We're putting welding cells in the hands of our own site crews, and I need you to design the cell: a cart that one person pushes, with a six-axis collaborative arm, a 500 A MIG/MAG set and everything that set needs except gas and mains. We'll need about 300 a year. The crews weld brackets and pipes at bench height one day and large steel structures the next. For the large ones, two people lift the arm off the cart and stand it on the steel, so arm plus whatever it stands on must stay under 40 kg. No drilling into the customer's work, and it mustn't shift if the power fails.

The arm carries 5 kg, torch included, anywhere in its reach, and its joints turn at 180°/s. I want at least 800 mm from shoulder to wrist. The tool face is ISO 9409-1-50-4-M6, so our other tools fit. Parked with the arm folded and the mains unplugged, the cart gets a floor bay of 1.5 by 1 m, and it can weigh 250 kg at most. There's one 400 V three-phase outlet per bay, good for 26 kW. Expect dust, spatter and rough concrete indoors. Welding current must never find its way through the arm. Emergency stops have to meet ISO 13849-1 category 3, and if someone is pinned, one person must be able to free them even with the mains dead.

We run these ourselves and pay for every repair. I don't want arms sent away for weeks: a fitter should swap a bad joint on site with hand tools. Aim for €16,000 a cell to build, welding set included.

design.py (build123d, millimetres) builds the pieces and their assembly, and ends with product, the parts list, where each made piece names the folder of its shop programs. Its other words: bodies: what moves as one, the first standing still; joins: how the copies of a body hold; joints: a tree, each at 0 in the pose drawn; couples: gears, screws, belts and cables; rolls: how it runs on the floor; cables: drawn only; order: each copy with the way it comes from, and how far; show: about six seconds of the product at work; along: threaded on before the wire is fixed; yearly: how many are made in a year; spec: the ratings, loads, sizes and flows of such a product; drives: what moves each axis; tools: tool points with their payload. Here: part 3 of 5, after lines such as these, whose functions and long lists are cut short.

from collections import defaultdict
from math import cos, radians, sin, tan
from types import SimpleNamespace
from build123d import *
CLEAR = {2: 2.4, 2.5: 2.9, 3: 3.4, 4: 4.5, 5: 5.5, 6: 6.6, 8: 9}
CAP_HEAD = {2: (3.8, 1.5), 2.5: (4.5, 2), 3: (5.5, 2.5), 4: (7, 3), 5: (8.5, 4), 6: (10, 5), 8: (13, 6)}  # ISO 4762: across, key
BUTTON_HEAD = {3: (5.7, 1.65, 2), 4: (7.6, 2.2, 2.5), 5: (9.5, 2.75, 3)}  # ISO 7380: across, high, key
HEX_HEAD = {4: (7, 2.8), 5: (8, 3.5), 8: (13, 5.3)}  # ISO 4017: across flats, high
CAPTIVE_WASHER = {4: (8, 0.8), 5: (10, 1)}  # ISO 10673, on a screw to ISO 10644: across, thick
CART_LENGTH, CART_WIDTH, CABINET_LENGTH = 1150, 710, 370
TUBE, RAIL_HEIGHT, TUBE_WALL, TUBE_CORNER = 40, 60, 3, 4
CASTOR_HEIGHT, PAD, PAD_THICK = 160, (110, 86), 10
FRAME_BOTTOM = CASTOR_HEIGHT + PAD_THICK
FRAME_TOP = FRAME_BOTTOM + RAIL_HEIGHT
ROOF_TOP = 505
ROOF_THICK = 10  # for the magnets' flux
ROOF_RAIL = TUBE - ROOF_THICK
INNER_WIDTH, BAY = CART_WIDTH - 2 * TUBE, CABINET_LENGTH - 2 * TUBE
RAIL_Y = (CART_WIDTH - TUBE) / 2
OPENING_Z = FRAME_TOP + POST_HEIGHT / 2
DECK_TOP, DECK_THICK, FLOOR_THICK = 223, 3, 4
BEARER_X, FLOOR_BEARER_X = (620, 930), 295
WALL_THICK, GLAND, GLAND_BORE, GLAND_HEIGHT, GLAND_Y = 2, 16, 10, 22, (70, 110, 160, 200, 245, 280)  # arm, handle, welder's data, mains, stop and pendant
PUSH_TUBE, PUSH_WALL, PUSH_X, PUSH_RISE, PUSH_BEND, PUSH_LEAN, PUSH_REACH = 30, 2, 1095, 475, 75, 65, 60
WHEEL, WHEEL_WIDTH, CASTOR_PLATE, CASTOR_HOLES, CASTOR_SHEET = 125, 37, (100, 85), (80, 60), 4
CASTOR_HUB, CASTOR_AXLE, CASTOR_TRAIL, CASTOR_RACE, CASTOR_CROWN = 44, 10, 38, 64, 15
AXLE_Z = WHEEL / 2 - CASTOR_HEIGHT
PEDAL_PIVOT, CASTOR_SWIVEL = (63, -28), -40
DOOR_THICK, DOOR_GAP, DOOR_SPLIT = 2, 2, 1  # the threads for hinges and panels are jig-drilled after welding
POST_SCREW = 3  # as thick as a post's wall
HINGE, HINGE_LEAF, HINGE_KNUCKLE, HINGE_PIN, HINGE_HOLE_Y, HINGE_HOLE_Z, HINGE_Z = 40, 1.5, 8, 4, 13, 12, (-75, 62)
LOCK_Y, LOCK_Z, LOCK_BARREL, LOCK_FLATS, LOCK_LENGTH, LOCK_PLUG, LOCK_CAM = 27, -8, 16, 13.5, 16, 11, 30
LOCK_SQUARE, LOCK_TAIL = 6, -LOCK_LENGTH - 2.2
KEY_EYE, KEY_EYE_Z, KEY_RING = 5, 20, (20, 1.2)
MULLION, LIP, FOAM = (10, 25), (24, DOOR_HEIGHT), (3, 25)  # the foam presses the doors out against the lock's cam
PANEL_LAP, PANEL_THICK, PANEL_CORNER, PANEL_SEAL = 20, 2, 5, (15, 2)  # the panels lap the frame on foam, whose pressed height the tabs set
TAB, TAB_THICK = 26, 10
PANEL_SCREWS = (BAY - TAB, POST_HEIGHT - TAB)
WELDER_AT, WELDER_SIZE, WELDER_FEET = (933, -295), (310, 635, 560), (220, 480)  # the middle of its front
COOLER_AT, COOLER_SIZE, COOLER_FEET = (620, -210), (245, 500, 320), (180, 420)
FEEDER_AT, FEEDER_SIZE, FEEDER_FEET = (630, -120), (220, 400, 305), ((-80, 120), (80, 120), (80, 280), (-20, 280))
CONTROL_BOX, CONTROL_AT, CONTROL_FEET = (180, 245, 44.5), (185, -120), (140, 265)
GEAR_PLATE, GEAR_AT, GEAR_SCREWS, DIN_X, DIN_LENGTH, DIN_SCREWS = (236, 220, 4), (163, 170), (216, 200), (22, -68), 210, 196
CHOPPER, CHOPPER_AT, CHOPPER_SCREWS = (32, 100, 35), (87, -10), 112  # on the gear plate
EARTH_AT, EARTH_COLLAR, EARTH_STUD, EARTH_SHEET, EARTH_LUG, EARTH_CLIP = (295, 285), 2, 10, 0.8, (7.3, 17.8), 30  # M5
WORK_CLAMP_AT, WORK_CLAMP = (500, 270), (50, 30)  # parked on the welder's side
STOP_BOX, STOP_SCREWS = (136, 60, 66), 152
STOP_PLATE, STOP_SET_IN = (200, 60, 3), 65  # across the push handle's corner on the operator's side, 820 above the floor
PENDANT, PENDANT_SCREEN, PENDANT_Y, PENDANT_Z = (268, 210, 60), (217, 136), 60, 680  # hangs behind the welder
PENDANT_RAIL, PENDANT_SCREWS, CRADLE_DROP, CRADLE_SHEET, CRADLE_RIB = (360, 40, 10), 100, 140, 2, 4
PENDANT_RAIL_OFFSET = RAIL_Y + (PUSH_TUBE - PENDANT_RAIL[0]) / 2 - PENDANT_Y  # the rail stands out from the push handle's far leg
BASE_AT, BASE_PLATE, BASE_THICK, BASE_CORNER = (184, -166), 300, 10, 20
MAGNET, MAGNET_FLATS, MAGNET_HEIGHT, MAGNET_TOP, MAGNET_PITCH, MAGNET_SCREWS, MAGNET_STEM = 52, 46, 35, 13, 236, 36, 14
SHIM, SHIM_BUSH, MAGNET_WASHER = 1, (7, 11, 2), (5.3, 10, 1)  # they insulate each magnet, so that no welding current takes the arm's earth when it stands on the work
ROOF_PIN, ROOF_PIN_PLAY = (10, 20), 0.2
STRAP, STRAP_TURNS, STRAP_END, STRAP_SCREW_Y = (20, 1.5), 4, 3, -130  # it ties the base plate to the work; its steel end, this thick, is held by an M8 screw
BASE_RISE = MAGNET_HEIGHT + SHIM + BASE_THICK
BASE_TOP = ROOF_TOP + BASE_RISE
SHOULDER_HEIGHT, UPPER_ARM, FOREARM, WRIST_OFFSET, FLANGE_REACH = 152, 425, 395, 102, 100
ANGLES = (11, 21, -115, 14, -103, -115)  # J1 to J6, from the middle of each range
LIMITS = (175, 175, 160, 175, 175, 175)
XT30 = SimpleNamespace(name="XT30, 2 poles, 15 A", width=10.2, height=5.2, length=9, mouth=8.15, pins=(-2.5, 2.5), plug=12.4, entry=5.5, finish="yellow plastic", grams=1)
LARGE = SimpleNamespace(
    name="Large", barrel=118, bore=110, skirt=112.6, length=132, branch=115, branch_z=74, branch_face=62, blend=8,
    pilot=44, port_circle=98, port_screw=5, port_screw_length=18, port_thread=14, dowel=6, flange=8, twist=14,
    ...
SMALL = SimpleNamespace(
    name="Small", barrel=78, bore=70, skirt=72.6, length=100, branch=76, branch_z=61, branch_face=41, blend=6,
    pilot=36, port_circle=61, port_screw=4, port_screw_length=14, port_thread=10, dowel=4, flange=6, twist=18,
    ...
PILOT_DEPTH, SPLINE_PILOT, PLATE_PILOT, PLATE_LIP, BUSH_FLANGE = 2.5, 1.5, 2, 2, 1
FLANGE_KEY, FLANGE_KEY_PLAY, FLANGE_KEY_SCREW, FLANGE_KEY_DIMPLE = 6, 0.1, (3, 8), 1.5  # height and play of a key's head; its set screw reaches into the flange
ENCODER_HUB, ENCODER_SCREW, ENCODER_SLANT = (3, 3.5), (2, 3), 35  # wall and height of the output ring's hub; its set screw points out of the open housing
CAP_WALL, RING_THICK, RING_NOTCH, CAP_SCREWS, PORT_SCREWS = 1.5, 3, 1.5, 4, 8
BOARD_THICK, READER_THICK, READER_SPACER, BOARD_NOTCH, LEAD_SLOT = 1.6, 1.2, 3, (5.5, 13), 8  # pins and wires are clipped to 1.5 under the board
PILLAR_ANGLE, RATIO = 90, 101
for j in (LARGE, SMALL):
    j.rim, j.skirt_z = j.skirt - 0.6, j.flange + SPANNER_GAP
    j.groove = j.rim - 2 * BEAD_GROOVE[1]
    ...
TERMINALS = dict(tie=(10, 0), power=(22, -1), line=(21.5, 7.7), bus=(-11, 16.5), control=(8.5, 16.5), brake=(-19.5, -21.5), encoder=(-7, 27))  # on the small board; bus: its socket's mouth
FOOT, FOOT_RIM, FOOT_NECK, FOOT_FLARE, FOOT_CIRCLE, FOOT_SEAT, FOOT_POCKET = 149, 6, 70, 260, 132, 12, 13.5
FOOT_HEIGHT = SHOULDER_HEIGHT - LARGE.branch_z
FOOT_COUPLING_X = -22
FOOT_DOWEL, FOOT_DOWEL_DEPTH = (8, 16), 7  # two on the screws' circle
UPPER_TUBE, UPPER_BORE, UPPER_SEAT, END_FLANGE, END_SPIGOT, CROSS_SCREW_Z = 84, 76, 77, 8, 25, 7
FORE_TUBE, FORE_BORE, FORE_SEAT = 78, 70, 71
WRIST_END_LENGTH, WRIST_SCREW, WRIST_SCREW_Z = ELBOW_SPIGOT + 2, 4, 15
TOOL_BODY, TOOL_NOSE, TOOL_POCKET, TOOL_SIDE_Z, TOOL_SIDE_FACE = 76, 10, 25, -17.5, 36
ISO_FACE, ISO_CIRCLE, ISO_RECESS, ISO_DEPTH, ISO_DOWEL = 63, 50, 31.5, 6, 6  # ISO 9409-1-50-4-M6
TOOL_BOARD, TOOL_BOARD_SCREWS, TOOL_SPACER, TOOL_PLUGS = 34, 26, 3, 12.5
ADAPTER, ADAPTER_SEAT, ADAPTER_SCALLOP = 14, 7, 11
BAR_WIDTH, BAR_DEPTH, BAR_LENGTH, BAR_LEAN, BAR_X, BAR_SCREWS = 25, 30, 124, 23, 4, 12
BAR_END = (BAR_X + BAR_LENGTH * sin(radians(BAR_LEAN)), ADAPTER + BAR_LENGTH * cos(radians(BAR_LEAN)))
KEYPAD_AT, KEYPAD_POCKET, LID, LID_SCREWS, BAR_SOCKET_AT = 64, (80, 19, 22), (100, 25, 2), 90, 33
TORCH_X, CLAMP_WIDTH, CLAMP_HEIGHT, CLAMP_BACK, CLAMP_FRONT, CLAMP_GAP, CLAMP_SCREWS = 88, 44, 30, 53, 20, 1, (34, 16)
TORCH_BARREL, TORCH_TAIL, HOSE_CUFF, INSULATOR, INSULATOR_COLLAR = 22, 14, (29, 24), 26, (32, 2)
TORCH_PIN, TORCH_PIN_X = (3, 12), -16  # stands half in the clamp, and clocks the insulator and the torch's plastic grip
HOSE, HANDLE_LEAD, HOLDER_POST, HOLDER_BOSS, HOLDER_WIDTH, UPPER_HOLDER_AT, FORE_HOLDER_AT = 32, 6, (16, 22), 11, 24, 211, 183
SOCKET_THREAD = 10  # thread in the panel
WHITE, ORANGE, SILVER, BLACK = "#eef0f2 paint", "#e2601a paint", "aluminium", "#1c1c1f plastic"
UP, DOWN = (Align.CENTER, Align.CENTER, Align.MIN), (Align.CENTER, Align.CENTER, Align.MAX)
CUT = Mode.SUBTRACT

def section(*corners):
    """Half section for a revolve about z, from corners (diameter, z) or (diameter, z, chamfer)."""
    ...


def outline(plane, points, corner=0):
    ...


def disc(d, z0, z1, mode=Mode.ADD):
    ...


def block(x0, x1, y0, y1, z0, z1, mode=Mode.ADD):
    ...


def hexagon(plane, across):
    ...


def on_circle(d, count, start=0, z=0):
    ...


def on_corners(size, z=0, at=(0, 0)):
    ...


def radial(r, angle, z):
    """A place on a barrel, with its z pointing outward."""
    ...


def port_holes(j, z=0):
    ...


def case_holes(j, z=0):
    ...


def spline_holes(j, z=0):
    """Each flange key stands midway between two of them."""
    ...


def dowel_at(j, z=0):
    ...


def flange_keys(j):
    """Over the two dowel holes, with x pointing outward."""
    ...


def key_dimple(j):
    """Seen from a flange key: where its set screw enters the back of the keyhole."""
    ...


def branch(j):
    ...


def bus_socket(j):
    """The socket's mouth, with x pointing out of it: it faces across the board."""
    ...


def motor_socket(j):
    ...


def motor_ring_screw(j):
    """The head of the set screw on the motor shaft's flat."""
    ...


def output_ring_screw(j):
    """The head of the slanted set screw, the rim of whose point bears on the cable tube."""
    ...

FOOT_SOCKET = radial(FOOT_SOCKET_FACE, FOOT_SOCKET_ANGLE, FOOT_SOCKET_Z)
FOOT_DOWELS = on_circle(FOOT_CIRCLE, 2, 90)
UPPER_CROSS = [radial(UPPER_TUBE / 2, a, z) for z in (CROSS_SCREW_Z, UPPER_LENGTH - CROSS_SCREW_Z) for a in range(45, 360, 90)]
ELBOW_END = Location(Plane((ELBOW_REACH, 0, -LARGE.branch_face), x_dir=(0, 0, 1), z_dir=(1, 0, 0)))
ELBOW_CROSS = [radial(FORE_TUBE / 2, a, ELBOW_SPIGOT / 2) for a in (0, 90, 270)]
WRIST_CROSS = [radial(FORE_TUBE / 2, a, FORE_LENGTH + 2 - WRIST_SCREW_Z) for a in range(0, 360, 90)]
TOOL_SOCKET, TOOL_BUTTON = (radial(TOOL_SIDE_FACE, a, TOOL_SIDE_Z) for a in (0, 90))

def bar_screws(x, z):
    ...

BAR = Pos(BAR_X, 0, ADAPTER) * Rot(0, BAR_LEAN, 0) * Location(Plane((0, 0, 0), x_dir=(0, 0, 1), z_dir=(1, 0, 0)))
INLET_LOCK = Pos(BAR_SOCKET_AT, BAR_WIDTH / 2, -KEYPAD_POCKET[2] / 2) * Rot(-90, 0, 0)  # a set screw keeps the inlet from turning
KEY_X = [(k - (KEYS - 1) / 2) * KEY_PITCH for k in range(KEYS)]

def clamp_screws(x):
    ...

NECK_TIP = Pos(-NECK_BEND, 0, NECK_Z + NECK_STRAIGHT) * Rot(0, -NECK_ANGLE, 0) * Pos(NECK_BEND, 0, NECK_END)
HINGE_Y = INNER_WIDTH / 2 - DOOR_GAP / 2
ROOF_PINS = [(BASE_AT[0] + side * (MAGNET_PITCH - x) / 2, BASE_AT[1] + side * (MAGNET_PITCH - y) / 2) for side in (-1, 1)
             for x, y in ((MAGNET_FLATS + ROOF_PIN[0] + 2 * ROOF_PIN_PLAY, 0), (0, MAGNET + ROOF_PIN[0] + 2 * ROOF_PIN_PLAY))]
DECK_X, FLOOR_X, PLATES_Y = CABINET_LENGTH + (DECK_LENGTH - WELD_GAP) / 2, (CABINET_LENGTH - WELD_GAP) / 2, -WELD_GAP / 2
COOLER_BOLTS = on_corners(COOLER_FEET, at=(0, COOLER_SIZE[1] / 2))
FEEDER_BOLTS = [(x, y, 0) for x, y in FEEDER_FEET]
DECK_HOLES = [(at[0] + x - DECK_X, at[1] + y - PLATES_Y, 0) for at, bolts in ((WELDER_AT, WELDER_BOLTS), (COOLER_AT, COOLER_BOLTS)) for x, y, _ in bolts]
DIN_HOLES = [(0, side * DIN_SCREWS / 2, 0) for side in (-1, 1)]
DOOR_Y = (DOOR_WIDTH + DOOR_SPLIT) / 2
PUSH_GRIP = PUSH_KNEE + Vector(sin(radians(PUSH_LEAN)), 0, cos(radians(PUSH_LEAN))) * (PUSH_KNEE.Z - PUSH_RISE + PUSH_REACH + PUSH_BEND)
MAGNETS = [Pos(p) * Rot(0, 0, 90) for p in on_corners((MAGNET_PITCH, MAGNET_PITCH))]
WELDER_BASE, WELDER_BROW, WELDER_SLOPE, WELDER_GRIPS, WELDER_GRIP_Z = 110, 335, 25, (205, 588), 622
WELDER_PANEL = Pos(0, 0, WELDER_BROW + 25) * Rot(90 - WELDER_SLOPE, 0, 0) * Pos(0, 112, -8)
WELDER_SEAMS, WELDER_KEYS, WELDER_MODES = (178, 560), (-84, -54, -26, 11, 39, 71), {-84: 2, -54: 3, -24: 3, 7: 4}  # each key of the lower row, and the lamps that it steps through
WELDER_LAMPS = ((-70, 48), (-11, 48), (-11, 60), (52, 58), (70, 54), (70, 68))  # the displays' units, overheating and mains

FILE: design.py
def make_welder_panel():
    with BuildPart() as panel:
        Box(202, 176, 2, align=UP)
        with Locations(*[(x, 16) for x in WELDER_KEYS], *[(x, -48) for x in WELDER_MODES]):
            disc(18, 0, 3)
        with Locations(*WELDER_LAMPS, *[(x, 31) for x in WELDER_KEYS], *[(x - 7, 8.5 * k - 31) for x, lamps in WELDER_MODES.items() for k in range(lamps)]):
            disc(4, 0, 2.6)
        with Locations((62, -30)):
            disc(28, 0, 8)
            disc(20, 8, 22)
    return panel.part


def make_welder_display(width):
    with BuildPart() as display:
        Box(width, 24, 1, align=UP)
    return display.part


def make_screw_head(d):
    with BuildPart() as head:
        revolve(section((0, 0), (d, 0), (d, 0.35 * d, 0.2 * d), (0, 0.35 * d)), Axis.Z)
        with Locations(Rot(0, 0, 0), Rot(0, 0, 90)):
            block(-d / 4, d / 4, -d / 16, d / 16, 0.15 * d, d, CUT)
    return head.part


def make_work_clamp():
    d, high = WORK_CLAMP
    with BuildPart() as clamp:
        revolve(section((0, 0), (d, 0), (d, high, 2), (16, high), (16, high + 8), (40, high + 10), (40, high + 22, 3), (0, high + 22)), Axis.Z)
        with Locations(radial(0, 0, high / 2)):  # for the work lead
            disc(22, 0, d)
    return clamp.part


# ---- Cooler, bought: its front stands on y = 0
COOLER_FEEDER_THREADS = [(x + FEEDER_AT[0] - COOLER_AT[0], y + FEEDER_AT[1] - COOLER_AT[1], COOLER_SIZE[2]) for x, y, _ in FEEDER_BOLTS]
COOLER_WINDOW = Pos(-12, 0, 186) * Rot(90, 0, 0)


def make_cooler_case():
    w, d, h = COOLER_SIZE
    with BuildPart() as case:
        block(-w / 2, w / 2, 0, d, 0, h)
        fillet(case.edges().filter_by(Axis.Y).group_by(Axis.Z)[-1], 8)
        block(3 - w / 2, w / 2 - 3, 0, 3, 0, h - 4, CUT)
        with Locations(*COOLER_BOLTS):
            disc(8, 0, 16, CUT)
        with Locations(*COOLER_FEEDER_THREADS):
            disc(6, -12, 0, CUT)
    return case.part


def make_cooler_front():
    w, d, h = COOLER_SIZE
    with BuildPart() as front:
        block(3 - w / 2, w / 2 - 3, 0, 3, 0, h - 4)
        with Locations(COOLER_WINDOW * Pos(-18, 0, 0)), GridLocations(0, 14, 1, 11):  # level ticks
            Box(8, 1.5, 1, mode=CUT)
    return front.part


def make_cooler_window():
    with BuildPart() as window:
        with BuildSketch():
            SlotOverall(160, 14, rotation=90)
        extrude(amount=2)
    return window.part


def make_cooler_cap():
    with BuildPart() as cap:
        revolve(section((0, 0), (56, 0), (56, 22, 3), (0, 22)), Axis.Z)
        with PolarLocations(30, 12):
            disc(7, 0, 22, CUT)
    return cap.part


def make_cooler_lamp():
    with BuildPart() as lamp:
        revolve(section((0, 0), (22, 0), (22, 3, 1), (17, 3), (17, 9, 3), (0, 9)), Axis.Z)
    return lamp.part


def make_cooler_port():
    with BuildPart() as nipple:
        revolve(section((0, 0), (24, 0), (24, 8, 1), (16, 8), (16, 20, 2), (0, 20)), Axis.Z)
    return nipple.part


# ---- Wire feeder, bought: its front stands on y = 0
FEEDER_SHEET, FEEDER_GRIP_AT, SPOOL_AT, SPOOL = 4, (190, 295), (300, 150), (200, 52, 55)
FEEDER_DIAL = Pos(0, 10, 155) * Rot(55, 0, 0) * Pos(0, 40, 0)
WIRE_X, WIRE_Z, FEED_ROLL, FEED_ROLLS_Y = -68, 58, 30, (178, 210)  # the wire runs straight from under the spool between the rolls into the torch's socket
FEEDER_OUTLET = Pos(WIRE_X, 160, WIRE_Z) * Rot(90, 0, 0)


def make_feeder_frame():
    w, d, h = FEEDER_SIZE
    with BuildPart() as frame:
        with BuildLine(Plane.YZ.offset(w / 2 - 4)):  # guard hoop
            FilletPolyline((120, 11), (-34, 11), (-34, 190), (FEEDER_GRIP_AT[0], h + 5), (d - 10, 230), (d - 10, FEEDER_SHEET), radius=35)
        with BuildSketch(Plane((w / 2 - 4, 120, 11), z_dir=(0, 1, 0))):
            Circle(8)
        sweep()
        block(-w / 2, w / 2, 0, d, 0, FEEDER_SHEET)
        block(-w / 2, w / 2 - 16, 0, FEEDER_SHEET, 0, 30)
        block(-w / 2, w / 2 - 16, d - FEEDER_SHEET, d, 0, 45)
        extrude(outline(Plane.YZ.offset(w / 2 - 4), [(20, 0), (220, 0), (220, 296), (FEEDER_GRIP_AT[0], h + 1), (-26, 192), (-34, 170), (-34, 45), (-22, 20), (0, 10)]), FEEDER_SHEET / 2, both=True)
        extrude(outline(Plane.YZ.offset(6 - w / 2), [(270, 0), (335, 0), (345, 240), (330, 258), (FEEDER_GRIP_AT[0] - 15, 275), (FEEDER_GRIP_AT[0] - 15, 235), (270, 205)]), 6, both=True)
        block(-w / 2, w / 2 - 4, 320, 335, 252, 258)
        block(-20, w / 2 - 4, 128, 152, 256, 262)
        with Locations(Pos(0, *FEEDER_GRIP_AT) * Rot(0, 90, 0)):
            disc(24, 58, w / 2 - 4)
        with Locations(Pos(0, *SPOOL_AT) * Rot(0, 90, 0)):
            disc(SPOOL[1], -w / 2, WIRE_X + SPOOL[2] / 2)
        with Locations(*FEEDER_BOLTS):
            disc(CLEAR[6], 0, FEEDER_SHEET, CUT)
    return frame.part


def make_feeder_drive():
    with BuildPart() as drive:
        extrude(outline(Plane.YZ, [(10, FEEDER_SHEET), (115, FEEDER_SHEET), (115, 222), (57, 222), (10, 155)]), 50, both=True)
        fillet(drive.edges().filter_by(Axis.X).group_by(Axis.Z)[-1], 12)
        with Locations(FEEDER_DIAL):
            disc(30, -2, 20)
        with Locations(FEEDER_DIAL * Pos(0, 38, 0)):  # inching key
            disc(12, -6, 10)
        with Locations(Pos(-50, 70, 130) * Rot(0, -90, 0)):  # the motor's end
            disc(62, 0, 20)
        extrude(outline(Plane.YZ.offset(WIRE_X + 6), [(154, FEEDER_SHEET), (226, FEEDER_SHEET), (226, 76), (196, 115), (154, 115)]), 24)  # four-roll drive, with its pressure screw
        block(-50, 40, 115, 195, FEEDER_SHEET, 100)
        with Locations(*[Pos(WIRE_X, y, WIRE_Z + side * (FEED_ROLL + 1) / 2) * Rot(0, 90, 0) for y in FEED_ROLLS_Y for side in (-1, 1)]):
            Cylinder(FEED_ROLL / 2, 12)
        with Locations((WIRE_X + 18, FEED_ROLLS_Y[0])):
            disc(18, 115, 165)
        with Locations(FEEDER_OUTLET):
            disc(40, 0, 20)
            disc(5, 0, 20, CUT)
        with Locations(Pos(0, 88, 235) * Rot(0, 90, 0)):  # gas valve
            disc(34, -20, 85)
    return drive.part


def make_feeder_insulator():
    with BuildPart() as sheet:
        extrude(outline(Plane.XZ.offset(-18), [(50, 62), (104, 62), (104, 176), (50, 196)]), 6)
    return sheet.part


def make_feeder_dial():
    with BuildPart() as dial:
        disc(64, 0, 1)
        Hole(20)
        with PolarLocations(27, 11, -60, 330):
            Box(7, 1.2, 3, mode=CUT)
    return dial.part


def make_feeder_plate():
    with BuildPart() as label:
        Box(88, 64, 1, align=UP)
    return label.part


def make_feeder_socket():
    with BuildPart() as socket:
        revolve(section((0, 0), (42, 0), (42, 4), (32, 4), (32, 16, 1), (24, 16), (24, 8), (0, 8)), Axis.Z)
        with PolarLocations(7, 6):
            disc(2.5, 8, 15)
    return socket.part


def make_feeder_ferrule():
    with BuildPart() as ferrule:
        revolve(section((18, 0), (32, 0), (32, 14, 2), (18, 14, 1)), Axis.Z)
        with Locations(radial(12, 90, 7)):  # its clamp screw
            disc(8, 0, 18)
            disc(13, 18, 25)
    return ferrule.part


def make_feeder_handle():
    with BuildPart() as bar:
        disc(20, -20, 58)
    return bar.part


def make_feeder_stud():
    with BuildPart() as stud:
        extrude(hexagon(Plane.XY, 19), 9)
        disc(12, 9, 28)
    return stud.part


def make_gas_inlet():
    with BuildPart() as nipple:  # takes the hose from the shop's cylinder
        extrude(hexagon(Plane.XY, 14), 6)
        revolve(section((0, 6), (7, 6), (7, 18), (8, 18), (6.5, 24), (0, 24)), Axis.Z)
        Hole(2.25)
    return nipple.part


def make_wire_spool():
    with BuildPart() as spool:
        d, bore, w = SPOOL
        revolve(section((bore, 0), (d, 0), (d, 4), (d - 16, 4), (d - 16, w - 4), (d, w - 4), (d, w), (bore, w)), Axis.Z)
    return spool.part


# ---- Standard fasteners
def shank(d, length):
    return [(0, -length), (d, -length, 0.12 * d)]


def make_cap_screw(d, length):
    head, key = CAP_HEAD[d]
    with BuildPart() as screw:
        revolve(section(*shank(d, length), (d, 0), (head, 0), (head, d, d / 10), (0, d)), Axis.Z)
        extrude(hexagon(Plane.XY.offset(d), key), -0.55 * d, mode=CUT)
    return screw.part


def make_hex_screw(d, length):
    across, high = HEX_HEAD[d]
    with BuildPart() as screw:
        revolve(section(*shank(d, length), (d, 0), (0, 0)), Axis.Z)
        extrude(hexagon(Plane.XY, across), high)
    return screw.part


def make_washer(bore, outside, thick):
    with BuildPart() as washer:
        disc(outside, 0, thick)
        Hole(bore / 2)
    return washer.part


def make_seam_screw(j):
    """A hexagon screw with a captive washer; its origin lies under the washer."""
    (outside, thick), plain = CAPTIVE_WASHER[j.port_screw], make_hex_screw(j.port_screw, j.port_screw_length)
    with BuildPart() as screw:
        disc(outside, 0, thick)
        with Locations((0, 0, thick)):
            add(plain)
    return screw.part


def make_button_screw(d, length):
    head, high, key = BUTTON_HEAD[d]
    with BuildPart() as screw:
        revolve(section(*shank(d, length), (d, 0), (head, 0), (head, 0.15 * high), (0.85 * head, 0.55 * high), (0.45 * head, high), (0, high)), Axis.Z)
        extrude(hexagon(Plane.XY.offset(high), key), -0.7 * high, mode=CUT)
    return screw.part


def make_sunk_screw(d, length):
    with BuildPart() as screw:
        revolve(section(*shank(d, length), (d, -0.62 * d), (2.24 * d, 0), (0, 0)), Axis.Z)
        extrude(hexagon(Plane.XY, BUTTON_HEAD[d][2]), -0.44 * d, mode=CUT)
    return screw.part


def make_pan_screw(d, length):
    with BuildPart() as screw:
        revolve(section(*shank(d, length), (d, 0), (2 * d, 0), (2 * d, 0.8 * d, 0.4 * d), (0, 0.8 * d)), Axis.Z)
        with Locations(Rot(0, 0, 0), Rot(0, 0, 90)):
            block(-d / 2, d / 2, -d / 8, d / 8, 0.35 * d, d, CUT)
    return screw.part


def make_set_screw(d, length):
    with BuildPart() as screw:
        revolve(section(*shank(d, length), (d, 0), (0, 0)), Axis.Z)
        extrude(hexagon(Plane.XY, d / 2), -d / 2, mode=CUT)
    return screw.part


def make_dowel(d, length):
    with BuildPart() as pin:
        revolve(section((0, 0), (d, 0, d / 10), (d, length, d / 10), (0, length)), Axis.Z)
    return pin.part


# ---- Where each copy stands, what it moves with, how it is joined, and when it goes in
places, bodies, pieces, earth_points = defaultdict(list), defaultdict(list), {}, {}
joins, joints, couples, drives, cables, order = [], [], [], [], [], []
WORLD = Location()
FLIP = Rot(180, 0, 0)
SCREWS = {"Cap": "ISO4762", "Button": "ISO7380", "Sunk": "ISO10642", "Pan": "ISO7045", "Set": "ISO4026", "Hex": "ISO4017"}


def point(frame, *p):
    return [round(v, 4) for v in (frame * Pos(*p)).position]


def way(frame, x=0, y=0, z=1):
    return [round(v, 7) for v in ((frame * Pos(x, y, z)).position - frame.position).normalized()]


def put(piece, body, place):
    places[piece].append(place)
    bodies[body].append(f"{piece}-{len(places[piece])}")
    return bodies[body][-1]


def step(steps, copies, towards, travel):
    steps.append({"put": [copies] if isinstance(copies, str) else list(copies), "from": towards, "travel": travel})
    return copies


def fit(steps, piece, body, place, travel=60, towards=None):
    """Places a copy, which comes in along its own z unless told otherwise."""
    return step(steps, put(piece, body, place), towards or way(place), travel)


def group(steps, name, inner, towards, travel):
    steps.append({"group": name, "steps": inner})
    step(steps, "@" + name, towards, travel)


def screw(steps, kind, d, length, body, frame, spots=((0, 0, 0),), travel=0, path=None, finish=None):
    """Screws whose heads bear at spots of the frame, driven from its +z. All that go into tapped holes are set with medium thread locker."""
    name = f"{kind} screw M{d:g}x{length:g}"
    pieces[name] = {"bought": f"{SCREWS[kind]} M{d:g}x{length:g}", "finish": finish or ("blackened steel" if kind in ("Cap", "Set") else "zinc steel")}
    screws = [put(name, body, frame * Pos(p)) for p in spots]
    steps.append({"put": screws, "path": path} if path else {"put": screws, "from": way(frame), "travel": travel or length + 10})


def dowel(steps, d, length, body, place, into):
    pieces[f"Dowel {d}x{length}"] = {"bought": f"ISO2338 {d}x{length}"}
    joins.append([fit(steps, f"Dowel {d}x{length}", body, place, 20), into, "press"])


def port_dowel(steps, j, body, face, into):
    dowel(steps, j.dowel, 2 * j.dowel, body, face * Pos(dowel_at(j, -j.dowel_depth)), into)


def hinge(name, on, moves, frame, **more):
    joints.append({"name": name, "type": "hinge", "on": on, "moves": moves, "at": point(frame, 0, 0, 0), "axis": way(frame), **more})


def weld(piece, place, to, towards=(0, 0, 1), travel=80):
    copy = fit(order, piece, "cart", place, travel, towards)
    joins.extend([copy, other, "weld"] for other in to)
    return copy


def frame_weldment():
    """MIG welded, then powder coated."""
    z, across, stand = FRAME_BOTTOM + RAIL_HEIGHT / 2, Rot(0, 0, 90), Rot(0, -90, 0)
    front = weld("End rail", Pos(TUBE / 2, 0, z) * Rot(0, 0, -90), [])
    sides = [weld("Side rail", Pos(CART_LENGTH / 2, s * RAIL_Y, z) * Rot(0, 0, 90 + 90 * s), [front]) for s in (-1, 1)]
    rear = weld("End rail", Pos(CART_LENGTH - TUBE / 2, 0, z) * across, sides)
    cross = weld("Cross rail", Pos(CABINET_LENGTH - TUBE / 2, 0, z) * across, sides)
    for name, x, thick, rail, under in (("Deck", DECK_X, DECK_THICK, cross, BEARER_X), ("Cabinet floor", FLOOR_X, FLOOR_THICK, front, [FLOOR_BEARER_X])):
        bearers = [weld("Deck bearer", Pos(at, 0, DECK_TOP - thick - TUBE / 2) * across, sides) for at in under]
        weld(name, Pos(x, PLATES_Y, DECK_TOP - thick), [sides[0], rail, *bearers])
    for (x, y, _) in CASTOR_SPOTS:
        weld("Castor pad", Pos(x, y, CASTOR_HEIGHT), [sides[y > 0], front if x < CABINET_LENGTH else rear], (0, 0, -1))
    door_posts = [weld(name, Pos(TUBE / 2, s * RAIL_Y, OPENING_Z) * stand, [sides[s > 0], front]) for name, s in (("Right door post", -1), ("Left door post", 1))]
    rear_posts = [weld("Rear post", Pos(CABINET_LENGTH - TUBE / 2, s * RAIL_Y, OPENING_Z) * Rot(0, 0, 180) * stand, [sides[s > 0]]) for s in (-1, 1)]
    z = ROOF_TOP - ROOF_THICK - ROOF_RAIL / 2
    tops = [weld("Roof cross rail", Pos(TUBE / 2, 0, z) * Rot(0, 0, -90), door_posts), weld("Roof cross rail", Pos(CABINET_LENGTH - TUBE / 2, 0, z) * across, rear_posts)]
    eaves = [weld("Roof side rail", Pos(CABINET_LENGTH / 2, s * RAIL_Y, z) * Rot(0, 0, 90 + 90 * s), tops) for s in (-1, 1)]
    weld("Back wall", BACK_WALL, [cross, *rear_posts, tops[1]], (1, 0, 0))
    mullion = weld("Mullion", Pos(LOCK_LENGTH - MULLION[0] / 2, 0, OPENING_Z), [front, tops[0]], (-1, 0, 0))
    for at, post in zip(DOOR_SEATS, door_posts):
        weld("Door seat", at * Pos(0, 0, -DOOR_THICK), [front, tops[0], post, mullion], (-1, 0, 0))
    weld("Roof", Pos(CABINET_LENGTH / 2, 0, ROOF_TOP - ROOF_THICK), tops + eaves)
    for k, panel in enumerate(PANELS):
        for p in on_corners(PANEL_SCREWS, -TAB_THICK):
            posts = door_posts if point(panel, *p)[0] < CABINET_LENGTH / 2 else rear_posts
            weld("Panel tab", panel * Pos(p), [posts[k], (eaves if p[1] > 0 else sides)[k]], way(panel))
    handle = weld("Push handle", Pos(PUSH_X, 0, FRAME_TOP), sides)
    weld("Stop plate", STOP * Pos(0, 0, -STOP_PLATE[2]), [handle], way(STOP))
    weld("Pendant rail", CRADLE * Pos(PENDANT_RAIL_OFFSET, 0, -PENDANT_RAIL[2]), [handle], way(CRADLE))

def castors():
    wheels = []
    for x, y, _ in CASTOR_SPOTS:
        at, name = Pos(x, y, CASTOR_HEIGHT), ("front " if x < CABINET_LENGTH else "rear ") + ("right" if y < 0 else "left")
        if x < CABINET_LENGTH:
            axle, carrier = at * Pos(0, 0, AXLE_Z) * Rot(-90, 0, 0), "cart"
            unit = [put("Fixed castor", "cart", at), put("Fixed castor wheel", name + " wheel", axle)]
            wheels.append([name + " wheel", unit[-1]])
        else:
            fork = at * Rot(0, 0, CASTOR_SWIVEL)
            axle, carrier = fork * Pos(CASTOR_TRAIL, 0, AXLE_Z) * Rot(-90, 0, 0), name + " fork"
            unit = [put("Swivel plate", "cart", at), put("Swivel fork", carrier, fork), put("Brake pedal", name + " pedal", fork), put("Swivel castor wheel", name + " wheel", axle)]
            hinge(name + " swivel", "cart", carrier, at)
            hinge(name + " brake", carrier, name + " pedal", fork * Pos(PEDAL_PIVOT[0], 0, PEDAL_PIVOT[1]) * Rot(-90, 0, 0), range=[0, 22], holds_by=unit[1:3])
        hinge(name + " wheel", carrier, name + " wheel", axle)
        step(order, unit, (0, 0, -1), 40)
        for p in on_corners(CASTOR_HOLES, CASTOR_SHEET):
            over_wheel = x > CABINET_LENGTH and min(p) > 0
            past_pedal = [[0, 0, -12.5], point(Rot(0, 0, CASTOR_SWIVEL), 32, 0, 0), point(Rot(0, 0, CASTOR_SWIVEL), 0, 120, 0)]
            screw(order, "Hex", 8, 12, "cart", at * FLIP, [p], CASTOR_HEIGHT, past_pedal if over_wheel else None)
    return wheels


def earth_point(steps, body, sheet, at, **way_in):
    """A stud, welded on before coating and masked, with a ring lug under a toothed nut."""
    for name, z in (("Earth stud", 0), ("Earth lug", EARTH_COLLAR), ("Earth nut", EARTH_COLLAR + EARTH_SHEET)):
        steps.append({"put": [put(name, body, at * Pos(0, 0, z))], **(way_in or {"from": way(at), "travel": 30})})
    joins.append([steps[-3]["put"][0], sheet, "weld"])
    earth_points[sheet] = (body, at * Pos(0, 0, EARTH_COLLAR + 2))


def cabinet():
    glands = [BACK_WALL * Pos(y, 0, WALL_THICK) for y in GLAND_Y]
    step(order, [put("Gland", "cart", at) for at in glands], (1, 0, 0), 30)
    step(order, [put("Gland nut", "cart", at) for at in glands], (-1, 0, 0), CABINET_LENGTH + 30)
    joins.append([fit(order, "Floor sealant", "cart", Pos(FLOOR_X, PLATES_Y, DECK_TOP - FLOOR_THICK)), "Cabinet floor-1", "glue"])
    through_side = {"path": [[0, 0, 40], [0, 600, 0]]}
    gear, on_floor = [], Pos(*GEAR_AT, DECK_TOP)
    fit(gear, "Gear plate", "cart", on_floor)
    rails = [fit(gear, "DIN rail", "cart", at) for at in DIN_RAILS]
    for at in DIN_RAILS:
        screw(gear, "Button", 4, 6, "cart", at * Pos(0, 0, 1), DIN_HOLES)
    for name, (row, y, _) in MODULES.items():
        joins.append([fit(gear, name.split("-")[0], "cart", DIN_RAILS[row] * Pos(0, y, 0)), rails[row], "snap"])
    fit(gear, "Brake chopper", "cart", ON_CHOPPER)
    screw(gear, "Button", 4, 6, "cart", ON_CHOPPER, on_circle(CHOPPER_SCREWS, 2, 90, 2))
    order.extend([{"group": "switchgear", "steps": gear}, {"put": ["@switchgear"], **through_side}])
    screw(order, "Button", 4, 8, "cart", on_floor, on_corners(GEAR_SCREWS, GEAR_PLATE[2]), path=[[0, 0, 90], [0, 600, 0]])
    earth_point(order, "cart", "Cabinet floor-1", Pos(*EARTH_AT, DECK_TOP) * Rot(0, 0, -90), **through_side)
    order.append({"put": [put("Control box", "cart", CONTROL)], "path": [[0, 0, 40], [0, -600, 0]]})
    screw(order, "Button", 4, 6, "cart", CONTROL, on_corners(CONTROL_FEET, 2), path=[[0, 0, 90], [0, -600, 0]])
    joins.append([fit(order, "Door foam", "cart", Pos(LOCK_LENGTH - MULLION[0] - FOAM[0] / 2, 0, OPENING_Z), 30, (-1, 0, 0)), "Mullion-1", "glue"])
    for k, at in enumerate(DOOR_SEATS, 1):
        joins.append([fit(order, "Seat foam", "cart", at, 30), f"Door seat-{k}", "glue"])

    def front(x, y, z):
        return Location(Plane((x, y, OPENING_Z + z), x_dir=(0, -1, 0), z_dir=(-1, 0, 0)))

    for name, s in (("Left door", 1), ("Right door", -1)):
        body, door = name.lower(), []
        leaf = fit(door, name, body, front(DOOR_THICK, s * DOOR_Y, 0))
        stud = Pos(DOOR_THICK, s * (HINGE_Y - 50), OPENING_Z) * Rot(0, 90, 0)
        earth_point(door, body, leaf, stud)
        joins.append([fit(door, "Cable clip", body, stud * Pos(EARTH_CLIP, 0, 0), 20), leaf, "glue"])
        if s > 0:  # spot welded; the right door shuts on it
            joins.append([fit(door, "Door lip", body, front(2 * DOOR_THICK, 0, 0), towards=(1, 0, 0)), leaf, "weld"])
        else:
            lock = front(0, -LOCK_Y, LOCK_Z)
            barrel, plug = put("Lock barrel", body, lock), put("Lock plug", "lock", lock)
            step(door, [barrel, plug], way(lock), 30)
            fit(door, "Lock nut", body, lock, 30, (1, 0, 0))
            sag = (KEY_RING[0] + KEY_EYE - KEY_RING[1] - 0.1) / 2
            ring = lock * Pos(0, -sag, KEY_EYE_Z)
            keys = step(door, [put("Key ring", "lock", ring), put("Lock key", "lock", lock), put("Lock key", "lock", ring * Pos(0, -sag - KEY_EYE_Z, 0) * Rot(-90, 0, 0))], way(lock), 30)
            joins.extend([keys[0], key, "linked"] for key in keys[1:])
            hinge("lock", body, "lock", lock, range=[0, 90], holds_by=[barrel, plug])
        group(order, body + " leaf", door, (-1, 0, 0), 80)
        for z in HINGE_Z:
            at = Pos(-HINGE_KNUCKLE / 2, s * HINGE_Y, OPENING_Z + z) * Rot(90 - 90 * s, 0, 0)
            step(order, [put("Hinge frame leaf", "cart", at), put("Hinge door leaf", body, at)], (-1, 0, 0), 30)
            holes = on_circle(2 * HINGE_HOLE_Z, 2, 90)
            for owner, y, length in (("cart", HINGE_Y + HINGE_HOLE_Y, 6), (body, HINGE_Y - HINGE_HOLE_Y, 8)):
                screw(order, "Button", POST_SCREW, length, owner, front(-HINGE_LEAF, s * y, z), holes)
            order.append({"put": [put("Hinge nut", body, front(DOOR_THICK, s * y, z) * Pos(p) * FLIP) for p in holes], "path": [[80, 0, 0], [0, s * 100, 0]]})
        hinge(body, "cart", body, at * FLIP, range=[0, 180], after={"lock": 90, "right door": 90} if s > 0 else {"lock": 90})
    from_inside = [[80, 0, 0], [0, -500, 0]]
    order.append({"put": [put("Lock cam", "lock", lock)], "path": from_inside})
    screw(order, "Button", 4, 5, "lock", lock * Pos(0, 0, LOCK_TAIL) * FLIP, path=from_inside)
    for side, panel in zip(("right", "left"), PANELS):
        sheet = []
        cover = fit(sheet, "Side panel", "cart", panel)
        earth_point(sheet, "cart", cover, panel * Pos(100, -20, 0) * FLIP * Rot(0, 0, 90))
        joins.append([fit(sheet, "Panel seal", "cart", panel * Pos(0, 0, -PANEL_SEAL[1]), 20, way(panel, z=-1)), cover, "glue"])
        group(order, side + " panel", sheet, way(panel), 60)
        screw(order, "Button", 5, 8, "cart", panel, on_corners(PANEL_SCREWS, PANEL_THICK))


def operator_controls():
    """One emergency stop stands on the push handle, 890 above the floor; the other is on the pendant, which goes with the operator to the work."""
    step(order, [put("Button box", "cart", STOP), put("Emergency stop button", "cart", STOP * Pos(-36, 0, 0))], way(STOP), 40)
    screw(order, "Button", POST_SCREW, 6, "cart", STOP, on_circle(STOP_SCREWS, 2, 0, 3))
    for at in HANDLE_TIES:
        tie = put("Handle cable tie", "cart", at)
        order.append({"put": [tie], "in_place": "tied"})
        joins.append([tie, "Push handle-1", "tie"])
    cradle, (w, h, thick) = fit(order, "Pendant cradle", "cart", CRADLE), PENDANT
    screw(order, "Button", 5, 8, "cart", CRADLE, on_circle(PENDANT_SCREWS, 2, 0, CRADLE_SHEET))
    parts = {"Teach pendant": Pos(), "Pendant screen": Pos(0, -15, thick - 3), "Pendant stop button": Pos(w / 2 - 32, h / 2 - 28, thick - 40),
             "Enabling switch": Pos(w / 2, 25, thick / 2) * Rot(0, 90, 90)}
    pendant = [put(name, "cart", PARKED_PENDANT * at) for name, at in parts.items()]
    order.append({"put": pendant, "path": [[0, 0, 80], [15, 0, 0], [0, 0, 300]]})
    joins.append([pendant[0], cradle, "rests"])


def welding_set():
    def facing(frame, x, y, z):
        return frame * Pos(x, y, z) * Rot(90, 0, 0)

    def beside(frame, x, y, z):
        return frame * Pos(x, y, z) * Rot(0, 90 if x > 0 else -90, 0)

    welder = [put(name, "cart", WELDER) for name in ("Welder base", "Welder case", "Welder hood")] + [put("Welder panel", "cart", WELDER * WELDER_PANEL)]
    welder += [put("Welder display", "cart", WELDER * WELDER_PANEL * Pos(x, 54, 2)) for x in (-42, 24)] + [put("Welder job display", "cart", WELDER * WELDER_PANEL * Pos(-84, 54, 2))]
    welder += [put("Welder screw head", "cart", beside(WELDER, side * WELDER_SIZE[0] / 2, y, z)) for side in (-1, 1) for y in (50, WELDER_SIZE[1] - 50) for z in (135, 320)]
    welder += [put("Welder grip", "cart", WELDER * Pos(0, y, WELDER_GRIP_Z)) for y in WELDER_GRIPS]
    welder += [put("Mains inlet", "cart", WELDER * Pos(60, WELDER_SIZE[1], 380) * Rot(-90, 0, 0))]
    step(order, welder, (0, 0, 1), 100)
    joins.append([fit(order, "Work clamp", "cart", PARKED_CLAMP), welder[1], "magnet"])
    cooler = [put("Cooler case", "cart", COOLER), put("Cooler front", "cart", COOLER), put("Cooler window", "cart", COOLER * COOLER_WINDOW), put("Cooler cap", "cart", COOLER * Pos(-34, 52, COOLER_SIZE[2]))]
    cooler += [put("Cooler port", "cart", facing(COOLER, x, 0, z)) for x, z in ((96, 274), (96, 234))] + [put("Cooler lamp", "cart", facing(COOLER, -102, 0, 288))]
    w, d, h = COOLER_SIZE
    heads = [COOLER * Pos(0, y, h) for y in (15, d - 5)] + [beside(COOLER, side * w / 2, y, z) for side in (-1, 1) for y in (20, d - 20) for z in (60, 260)] + [facing(COOLER, 87, 0, 177)]
    cooler += [put("Cooler screw head", "cart", at) for at in heads]
    step(order, cooler, (0, 0, 1), 100)
    screw(order, "Cap", 8, 16, "cart", Pos(DECK_X, PLATES_Y, DECK_TOP - DECK_THICK) * FLIP, [(x, -y, 0) for x, y, _ in DECK_HOLES])
    feeder = [put(name, "cart", FEEDER) for name in ("Feeder frame", "Feeder drive", "Feeder insulator")]
    feeder += [put("Feeder dial", "cart", FEEDER * FEEDER_DIAL), put("Feeder plate", "cart", facing(FEEDER, 0, 10, 118)), put("Feeder socket", "cart", facing(FEEDER, 22, 10, 58))]
    feeder += [put("Feeder stud", "cart", facing(FEEDER, -22, 10, 62)), put("Feeder ferrule", "cart", facing(FEEDER, 78, 12, 117))]
    heads = [beside(FEEDER, *p) for p in ((-110, 332, 236), (-110, 308, 193), (-110, 334, 193), (-50, 44, 89), (-50, 49, 56))] + [facing(FEEDER, 70, 12, 90), FEEDER * Pos(104, 74, 210) * Rot(0, -90, 0)]
    feeder += [put("Feeder handle", "cart", FEEDER * Pos(0, *FEEDER_GRIP_AT) * Rot(0, 90, 0))] + [put("Feeder screw head", "cart", at) for at in heads]
    feeder += [put("Wire spool", "cart", FEEDER * Pos(WIRE_X - SPOOL[2] / 2, *SPOOL_AT) * Rot(0, 90, 0)), put("Gas inlet", "cart", FEEDER * Pos(-90, FEEDER_SIZE[1], 24) * Rot(-90, 0, 0))]
    step(order, feeder, (0, 0, 1), 100)
    screw(order, "Cap", 6, 12, "cart", FEEDER * Pos(0, 0, FEEDER_SHEET), FEEDER_BOLTS, FEEDER_SIZE[2] + 30)


def magnetic_base():
    """The magnets hold four times a joint's peak torque against tipping. Their friction, about 150 N m, bears the ramp of an emergency stop from full speed
    (50 N m stretched, 85 with 5 kg). Only a power cut closes J1's brake, 121 N m, on the moving arm. On the cart two magnets stand against pins for that,
    each of which takes 0.5 kN at most, and pushed against the pins the base is back in its place; on the work the arm is run at 250 mm a second at most.
    Each screw clamps with 4 kN through a steel washer and a ceramic bush, which don't creep; the wide shim bears under 5 MPa."""
    base, on_roof = [], Pos(*BASE_AT, ROOF_TOP)
    for x, y in ROOF_PINS:
        dowel(order, *ROOF_PIN, "cart", Pos(x, y, ROOF_TOP - ROOF_THICK), "Roof-1")
    fit(base, "Base plate", "cart", on_roof * Pos(0, 0, MAGNET_HEIGHT + SHIM))
    for k, place in enumerate(MAGNETS, 1):
        at = on_roof * place
        step(base, [put("Insulating bush", "cart", at * Pos(p)) for p in on_circle(MAGNET_SCREWS, 2, 0, BASE_RISE)], (0, 0, 1), 20)
        fit(base, "Magnet shim", "cart", at * Pos(0, 0, MAGNET_HEIGHT), 20, (0, 0, -1))
        magnet, head = step(base, [put("Magnet", "cart", at), put("Magnet head", "cart", at)], (0, 0, -1), 30)
        step(base, [put("Magnet washer", "cart", at * Pos(p)) for p in on_circle(MAGNET_SCREWS, 2, 0, BASE_RISE + SHIM_BUSH[2])], (0, 0, 1), 20)
        screw(base, "Button", 5, 20, "cart", at, on_circle(MAGNET_SCREWS, 2, 0, BASE_RISE + SHIM_BUSH[2] + MAGNET_WASHER[2]), finish="blackened steel")
        knob = fit(base, "Magnet knob", f"magnet knob {k}", at * Rot(0, 0, 90))
        joins.append([magnet, "Roof-1", "magnet"])
        hinge(f"magnet switch {k}", "cart", f"magnet knob {k}", at * Pos(0, 0, MAGNET_HEIGHT), range=[0, 180], holds_by=[knob, head])
    group(order, "magnetic base", base, (0, 0, 1), 60)


def motor(n, j, case, fixed, rotor):
    """Motor, brake and wave generator, built aside."""
    steps, shaft_steps, name, up, down = [], [], j.name + " ", way(case), way(case, z=-1)
    housing = fit(steps, name + "motor case", fixed, case)
    joins.append([fit(steps, name + "lip seal", fixed, case * Pos(0, 0, j.seal_z)), housing, "press"])
    stator = fit(steps, name + "stator", fixed, case)
    shaft = fit(shaft_steps, name + "motor shaft", rotor, case)
    magnets = fit(shaft_steps, name + "rotor", rotor, case, 80)
    joins.extend([[stator, housing, "glue"], [magnets, shaft, "glue"]])
    outers = []
    for z, towards in ((j.front_bearing_z, down), (j.rear_bearing_z, up)):
        at = case * Pos(0, 0, z)
        inner, outer = step(shaft_steps, [put(name + "shaft bearing inner", rotor, at), put(name + "shaft bearing outer", fixed, at)], towards, 60)
        joins.append([inner, shaft, "press"])
        outers.append(outer)
    group(steps, f"J{n} shaft", shaft_steps, up, 100)
    joins.append([outers[0], housing, "glue"])  # the front bearing locates the shaft; the rear one slides in its plate, against the wave washer
    fit(steps, name + "wave washer", fixed, case * Pos(0, 0, j.rear_bearing_z + j.bearing[2]))
    fit(steps, name + "bearing plate", fixed, case)
    screw(steps, "Cap", j.small_screw, j.brake_z - j.case_top + 5, fixed, case, on_circle(j.plate_circle, 3, -PILLAR_ANGLE, j.brake_z))
    step(steps, [put(name + "pillar", fixed, case * Rot(0, 0, PILLAR_ANGLE - 90 + 120 * k) * Pos(0, j.plate_circle / 2, j.brake_z)) for k in range(3)], up, 20)
    brake = "J1 brake" if n == 1 else name + "brake"
    step(steps, [put(brake, fixed, case), put(brake + " disc", rotor, case)], up, 40)
    screw(steps, "Cap", j.small_screw, 16, fixed, case, on_circle(j.brake_circle, 3, 0, j.brake_z + 11))
    track = fit(steps, name + "motor encoder ring", rotor, case, 30)
    screw(steps, "Set", *ENCODER_SCREW, rotor, case * motor_ring_screw(j))
    wave = fit(steps, name + "wave generator", rotor, case, 30, down)
    screw(steps, "Set", j.gear_screw, j.gear_screw + 2, rotor, case * radial(j.shaft_flat + j.gear_screw + 2, 0, j.set_screw_z))
    drives.append({"joint": f"J{n}", "by": [stator, magnets], "rated": j.rated, "peak": j.peak, "speed": 180, "brake": True})
    return steps, wave, track


def plug_in(steps, piece, body, socket, kind):
    """Down in front of its socket, then into the mouth."""
    steps.append({"put": [put(piece, body, socket)], "path": [[(kind.entry + 1) * v for v in way(socket, 1, 0, 0)], [30 * v for v in way(socket)]]})


def joint_module(n):
    """Joint n, built and run in on the bench. With its encoder rings unscrewed, brake and motor lift off the cable tube."""
    j, case, out, fixed, turning = AXES[n]
    steps, name, rotor, up, clear = [], j.name + " ", f"J{n} rotor", way(case), j.length + 20
    flange = fit(steps, name + "output flange", turning, out)
    joins.append([fit(steps, name + "inner seal", turning, out * Pos(0, 0, j.inner_seal_z), 20), flange, "press"])  # it keeps the gear's grease out of the hollow shaft
    tube = fit(steps, name + "cable tube", turning, out, 30)
    joins.append([fit(steps, name + "cable bush", turning, out * Pos(0, 0, -PILOT_DEPTH) * FLIP, 20), tube, "press"])  # the twisting wires touch only plastic
    spline = fit(steps, name + "circular spline", turning, out, clear)  # flange sealant on its faces and on the flexspline's brim keeps the grease in
    step(steps, [put(name + "output bearing inner", turning, out), put(name + "output bearing outer", fixed, case)], up, clear)
    screw(steps, "Cap", j.gear_screw, j.spline_screw_length, turning, out, spline_holes(j, j.spline_screw_length + 1), j.tube_top)
    flexspline = fit(steps, name + "flexspline", fixed, case, clear)
    housing = fit(steps, name + "housing", fixed, case, clear)
    motor_steps, wave, track = motor(n, j, case, fixed, rotor)
    group(steps, f"J{n} motor", motor_steps, up, clear)
    screw(steps, "Cap", j.gear_screw, j.case_screw_length, fixed, case, case_holes(j, j.case_z + j.web), clear)
    at = Pos(0, 0, j.tube_bearing_z)
    _, outer = step(steps, [put(name + "tube bearing inner", turning, out * at), put(name + "tube bearing outer", rotor, case * at)], up, 40)
    joins.extend([[tube, flange, "glue"], [outer, track, "glue"]])
    fit(steps, name + "output encoder ring", turning, out, 40)
    screw(steps, "Set", *ENCODER_SCREW, turning, out * output_ring_screw(j), travel=j.barrel)
    joins.append([fit(steps, name + "cable bush", turning, out * Pos(0, 0, j.tube_top), 40), tube, "press"])
    fit(steps, name + "encoder reader", fixed, case * Pos(0, 0, j.reader_z), 40)
    soldered = []
    board = fit(soldered, name + "drive board", fixed, case * Pos(0, 0, j.board_z))
    for piece, at in (("Bus socket", bus_socket(j)), (name + "phase socket", motor_socket(j))):
        joins.append([fit(soldered, piece, fixed, case * at, 10), board, "solder"])
    group(steps, f"J{n} board", soldered, up, 40)
    screw(steps, "Cap", j.small_screw, 10, fixed, case, on_circle(j.plate_circle, 3, PILLAR_ANGLE, j.board_top))
    joins.append([fit(steps, name + "cable tie", fixed, case * Pos(Vector(TERMINALS["tie"]) * j.spread) * Pos(0, 0, j.board_top), 30), board, "snap"])
    plug_in(steps, name + "phase plug", fixed, case * motor_socket(j), j.motor_plug)
    on, moves = (turning, fixed) if n < 3 else (fixed, turning)  # J1 and J2 ride on their own outputs
    hinge(f"J{n}", on, moves, case * Pos(0, 0, (j.spline_top + j.ring_top) / 2), range=[-LIMITS[n - 1] - ANGLES[n - 1], LIMITS[n - 1] - ANGLES[n - 1]])
    hinge(rotor, fixed, rotor, case * Pos(0, 0, j.stack_z))
    couples.append({"follows": rotor, "drive": f"J{n}", "ratio": -RATIO if n < 3 else RATIO, "between": [wave, flexspline if n < 3 else spline], "unit": True})
    return steps, housing


def joint(steps, n, seat):
    """Eight screws are run into the seat, a turn short of tight, and the joint is twisted on under their washers. Two keys drop into the seat and are locked,
    the screws are tightened from the side, and the band closes the gap. At 6.4 and 3.5 kN a washer presses with 160 and 140 MPa, and friction holds 375 and 128 N m
    against the brakes' 242 and 30. With no friction at all, the keys bear those torques with 90 and 40 MPa of shear."""
    j, _, out, _, turning = AXES[n]
    step(steps, [put(j.name + " seam screw", turning, out * Pos(p)) for p in port_holes(j, j.flange)], way(out), 30)
    module, housing = joint_module(n)
    group(steps, f"J{n} module", module, way(out), 30)
    steps[-1]["turn"] = {"at": point(out, 0, 0, 0), "axis": way(out, z=-1), "angle": j.twist}
    for key in flange_keys(j):
        at = out * key
        steps.append({"put": [put(j.name + " flange key", turning, at)], "path": [[j.dowel_depth * v for v in way(at)], [30 * v for v in way(at, 1, 0, 0)]]})
        screw(steps, "Set", *FLANGE_KEY_SCREW, turning, at * key_dimple(j) * Pos(0, 0, FLANGE_KEY_SCREW[1] - FLANGE_KEY_DIMPLE))
    steps.append({"put": [put(j.name + " joint band", turning, out)], "in_place": "opened"})  # it waits, stretched, on the barrel
    return housing


def joint_cap(n):
    """Closed when the arm stands and its leads are plugged in."""
    j, case, _, fixed, _ = AXES[n]
    lid, name = [], j.name + " "
    plug_in(order, "Bus plug", fixed, case * bus_socket(j), XT30)
    cap = fit(lid, name + "cap", fixed, case * Pos(0, 0, j.length))
    joins.append([fit(lid, name + "O-ring", fixed, case * Pos(0, 0, j.length - j.cap_cord / 2), 20, way(case, z=-1)), cap, "press"])  # stretched onto the cap's lip
    group(order, f"J{n} cap", lid, way(case), 20)
    fit(order, name + "cap ring", fixed, case * Pos(0, 0, j.length + CAP_WALL), 20)
    screw(order, "Pan", j.cap_screw, 8, fixed, case, on_circle(j.cap_circle, CAP_SCREWS, 45, j.length + CAP_WALL + RING_THICK - RING_NOTCH))


def signal_socket(steps, at):
    """Screwed into a tapped hole, without its nut."""
    shell, insert, contacts = step(steps, [put("Socket " + part, "tool", at) for part in ("shell", "insert", "contacts")], way(at), 30)
    joins.extend([[insert, shell, "glue"], [contacts, insert, "glue"]])  # it comes potted from its maker


def tool_end(steps):
    flange = fit(steps, "Tool flange", "tool", OUT6)
    spots = on_circle(TOOL_BOARD_SCREWS, 2, 135)
    step(steps, [put("Spacer", "tool", OUT6 * Pos(x, y, -TOOL_POCKET)) for x, y, _ in spots], way(OUT6), 40)
    fit(steps, "Tool board", "tool", TOOL_BOARD_AT)
    screw(steps, "Cap", 2, 8, "tool", TOOL_BOARD_AT * Pos(0, 0, BOARD_THICK), spots, 40)
    signal_socket(steps, OUT6 * TOOL_SOCKET)
    fit(steps, "Socket cap", "tool", OUT6 * TOOL_SOCKET, 10)
    fit(steps, "Drag button", "tool", OUT6 * TOOL_BUTTON, 30)
    return flange


def upper_end(steps, face, housing):
    port_dowel(steps, LARGE, "upper arm", face, housing)
    end = fit(steps, "Upper end piece", "upper arm", face, 40)
    screw(steps, "Cap", LARGE.port_screw, 2 * END_FLANGE, "upper arm", face, port_holes(LARGE, END_FLANGE), 50)
    return end


def arm():
    for p in FOOT_DOWELS:
        dowel(order, *FOOT_DOWEL, "cart", FOOT_AT * Pos(p) * Pos(0, 0, -BASE_THICK), "Base plate-1")
    foot = fit(order, "Foot", "cart", FOOT_AT)
    screw(order, "Cap", 8, 20, "cart", FOOT_AT, on_circle(FOOT_CIRCLE, 4, 45, FOOT_SEAT), 80)
    fit(order, "Base strap", "cart", FOOT_AT, 100)  # rolled up, over the foot
    screw(order, "Hex", 8, 12, "cart", FOOT_AT, [(0, STRAP_SCREW_Y, STRAP_END)])
    fit(order, "Foot socket", "cart", FOOT_AT * FOOT_SOCKET, 25)
    fit(order, "Foot plug", "cart", FOOT_AT * FOOT_SOCKET, 10)
    # J1's lead is plugged to the foot socket's tail above the foot, and the coupling is let down through the pilot before J1 is set on.
    order.append({"put": [put(name, "cart", COUPLING) for name in ("Coupling socket", "Coupling plug")], "path": [[0, 0, 20], [-FOOT_COUPLING_X, 0, 0], [0, 0, FOOT_HEIGHT]]})
    bend, low, high = [], CASE2 * branch(LARGE), CASE3 * branch(LARGE)
    ends = [upper_end(order, low, joint(order, 2, joint(order, 1, foot)))]
    tube = fit(order, "Upper tube", "upper arm", low * Pos(0, 0, END_FLANGE))
    tube_clamp(order, "Upper", "upper arm", UPPER_HOLDER, UPPER_TUBE, tube)
    elbow = fit(bend, "Elbow", "forearm", OUT3)
    ends.append(upper_end(bend, high, joint(bend, 3, elbow)))
    group(order, "elbow", bend, way(low), 40)
    joins.extend([end, tube, "glue"] for end in ends)  # each tube cures in a fixture that holds its two joints parallel
    for at in UPPER_CROSS:
        screw(order, "Sunk", 4, 10, "upper arm", low * Pos(0, 0, END_FLANGE) * at * Pos(0, 0, -0.22))
    for at in (low, high):  # each band waits on the tube from before its ends are bonded, and is now pushed over the screws
        order.append({"put": [put("Seam band", "upper arm", at)], "in_place": "opened"})

    fore = OUT3 * ELBOW_END
    tube = fit(order, "Forearm tube", "forearm", fore)
    tube_clamp(order, "Forearm", "forearm", FORE_HOLDER, FORE_TUBE, tube)
    wrist, root = [], CASE4 * branch(SMALL)
    port_dowel(wrist, SMALL, "forearm", root, joint(wrist, 4, joint(wrist, 5, joint(wrist, 6, tool_end(wrist)))))
    end = fit(wrist, "Wrist end piece", "forearm", root)
    screw(wrist, "Cap", SMALL.port_screw, 2 * SMALL.flange, "forearm", root, port_holes(SMALL, SMALL.flange), 40)
    group(order, "wrist", wrist, way(fore), 60)
    joins.append([tube, elbow, "glue"])
    for at in ELBOW_CROSS:
        screw(order, "Sunk", 3, 8, "forearm", fore * at * Pos(0, 0, -0.14), finish=WHITE)
    # The wrist's spigot is dry: with these four screws out, the wrist draws out of the tube and J4's screws lie open.
    # At 4 kN each their friction holds 55 N m of bending, against the 30 of J4's brake, and their cones clock the wrist.
    for at in WRIST_CROSS:
        screw(order, "Sunk", WRIST_SCREW, 12, "forearm", fore * at * Pos(0, 0, -0.22), finish=WHITE)
    for n in AXES:
        joint_cap(n)


def handle_and_torch():
    steps, keypad, out, back = [], [], way(TOOL), way(TOOL, z=-1)
    fit(steps, "Handle bar", "tool", TOOL * BAR)
    fit(steps, "Handle adapter", "tool", TOOL, 30, back)
    screw(steps, "Cap", 5, 20, "tool", TOOL * FLIP, bar_screws(BAR_X, -4))
    clamp = fit(steps, "Torch clamp", "tool", TORCH)
    screw(steps, "Cap", 5, 30, "tool", TORCH, bar_screws(BAR_END[0] - TORCH_X, CLAMP_HEIGHT - 10), 50)
    dowel(steps, *TORCH_PIN, "tool", TORCH * Pos(TORCH_PIN_X, 0, CLAMP_HEIGHT - TORCH_PIN[1] / 2), clamp)
    fit(steps, "Handle inlet", "tool", BAR_SOCKET, 30)
    screw(steps, "Set", 3, 8, "tool", TOOL * BAR * INLET_LOCK * Pos(0, 0, 8 - (BAR_WIDTH - SOCKET_THREAD) / 2), finish="zinc steel")
    fit(keypad, "Keypad lid", "tool", KEYPAD)
    keys = step(keypad, [put("Key", "tool", KEYPAD * Pos(x, 0, LID[2])) for x in KEY_X], way(KEYPAD), 20)
    step(keypad, [put("Key nut", "tool", KEYPAD * Pos(x, 0, 0) * Rot(0, 0, 90)) for x in KEY_X], way(KEYPAD, z=-1), 20)
    board = fit(keypad, "Keypad board", "tool", KEY_BOARD_AT, 20)
    joins.extend([key, board, "solder"] for key in keys)
    group(steps, "keypad", keypad, way(KEYPAD), 30)
    screw(steps, "Button", 3, 8, "tool", KEYPAD, on_circle(LID_SCREWS, 2, 0, LID[2]))
    dowel(order, ISO_DOWEL, 14, "tool", TOOL * Pos(ISO_CIRCLE / 2, 0, -7), "Tool flange-1")
    group(order, "handle", steps, out, 30)
    for p in on_circle(ISO_CIRCLE, 4, 45, ADAPTER_SEAT):
        screw(order, "Cap", 6, 14, "tool", TOOL, [p])
    fit(order, "Handle plug", "tool", BAR_SOCKET, 10)
    bush = fit(order, "Torch insulator", "tool", TORCH, 40)
    torch = [put(name, "tool", TORCH) for name in ("Torch body", "Torch nut", "Torch neck")] + [put(name, "tool", TORCH * NECK_TIP) for name in ("Contact tip", "Nozzle seat", "Torch nozzle")]
    step(order, torch, out, 60)
    cap = fit(order, "Torch clamp cap", "tool", TORCH, 30, way(TORCH, 1, 0, 0))
    for at in clamp_screws(CLAMP_FRONT - 8):
        screw(order, "Cap", 4, 20, "tool", TORCH * at)
    joins.extend([[clamp, bush, "clamp"], [cap, bush, "clamp"], [bush, torch[0], "clamp"]])
    fit(order, "Hose cuff", "tool", TORCH, TORCH_TAIL + 2, back)


def band_clamp(name, body, at, d, nut_side=-1):
    return [put(name + " band clamp", body, at), put(name + " clamp liner", body, at), put(name + " clamp nut", body, at * Pos(16 * nut_side, d / 2 + 9, 0) * Rot(0, 90 * nut_side, 0))]


def tube_clamp(steps, name, body, at, d, tube):
    """Slid on from the tube's free end, and drawn tight."""
    parts = step(steps, band_clamp(name, body, at, d), way(at, z=-1), UPPER_ARM / 2)
    joins.append([parts[1], tube, "clamp"])


def hose_holder(body, at, d):
    fit(order, "Hose post", body, at * radial(d / 2 + HOLDER_BOSS, 0, 0), 20)
    eye = at * Pos(d / 2 + 2 * HOLDER_BOSS + HOLDER_POST[1] + HOSE / 2, 0, 0) * Rot(0, 180, 0)
    step(order, band_clamp("Hose", body, eye, HOSE, 1), way(at, 1, 0, 0), 20)
    return eye


CASTOR_SPOTS = on_corners((CART_LENGTH - PAD[0], CART_WIDTH - PAD[1]), at=(CART_LENGTH / 2, 0))
BACK_WALL = Location(Plane((CABINET_LENGTH, 0, OPENING_Z), x_dir=(0, 1, 0), z_dir=(1, 0, 0)))
PANELS = [Location(Plane((CABINET_LENGTH / 2, s * (CART_WIDTH / 2 + PANEL_SEAL[1]), OPENING_Z), x_dir=(-s, 0, 0), z_dir=(0, s, 0))) for s in (-1, 1)]
DOOR_SEATS = [Location(Plane((LOCK_LENGTH - MULLION[0], s * (INNER_WIDTH + MULLION[1]) / 4, OPENING_Z), x_dir=(0, s, 0), z_dir=(-1, 0, 0))) for s in (-1, 1)]
CONTROL, ON_GEAR = Pos(*CONTROL_AT, DECK_TOP), Pos(*GEAR_AT, DECK_TOP + GEAR_PLATE[2])
DIN_RAILS, ON_CHOPPER = [ON_GEAR * Pos(x, 0, 0) for x in DIN_X], ON_GEAR * Pos(CHOPPER_AT)
MODULES = {"Arm terminals": (0, -74, 36), "Fuse holder": (0, -46, 18), "Control fuse": (0, -32, 8), "Contactor-1": (0, -4, 45), "Breaker": (0, 37, 36), "Terminal block": (0, 74, 36),
           "Release supply": (1, -58, 60), "Contactor-2": (1, -4, 45), "Safety relay": (1, 31, 22.5)}  # rail, place on it, width
STOP = Pos(PUSH_X, 0, FRAME_TOP) * Pos(PUSH_GRIP) * Rot(0, PUSH_LEAN - 90, 0) * Pos(-STOP_SET_IN, STOP_SET_IN - RAIL_Y, PUSH_TUBE / 2 + STOP_PLATE[2]) * Rot(0, 0, 225)
HANDLE_TIES = [Pos(PUSH_X, -RAIL_Y, z) * Rot(0, 0, 30) for z in (330, 600)]
CRADLE = Location(Plane((PUSH_X + PUSH_TUBE / 2 + PENDANT_RAIL[2], PENDANT_Y, PENDANT_Z), x_dir=(0, 1, 0), z_dir=(1, 0, 0)))
PARKED_PENDANT = CRADLE * Pos(0, PENDANT[1] / 2 - CRADLE_DROP, CRADLE_SHEET + CRADLE_RIB)
WELDER, COOLER, FEEDER = Pos(*WELDER_AT, DECK_TOP), Pos(*COOLER_AT, DECK_TOP), Pos(*FEEDER_AT, DECK_TOP + COOLER_SIZE[2])
PARKED_CLAMP = WELDER * Pos(WELDER_SIZE[0] / 2, *WORK_CLAMP_AT) * Rot(0, 90, 0)

FOOT_AT = Pos(*BASE_AT, BASE_TOP)
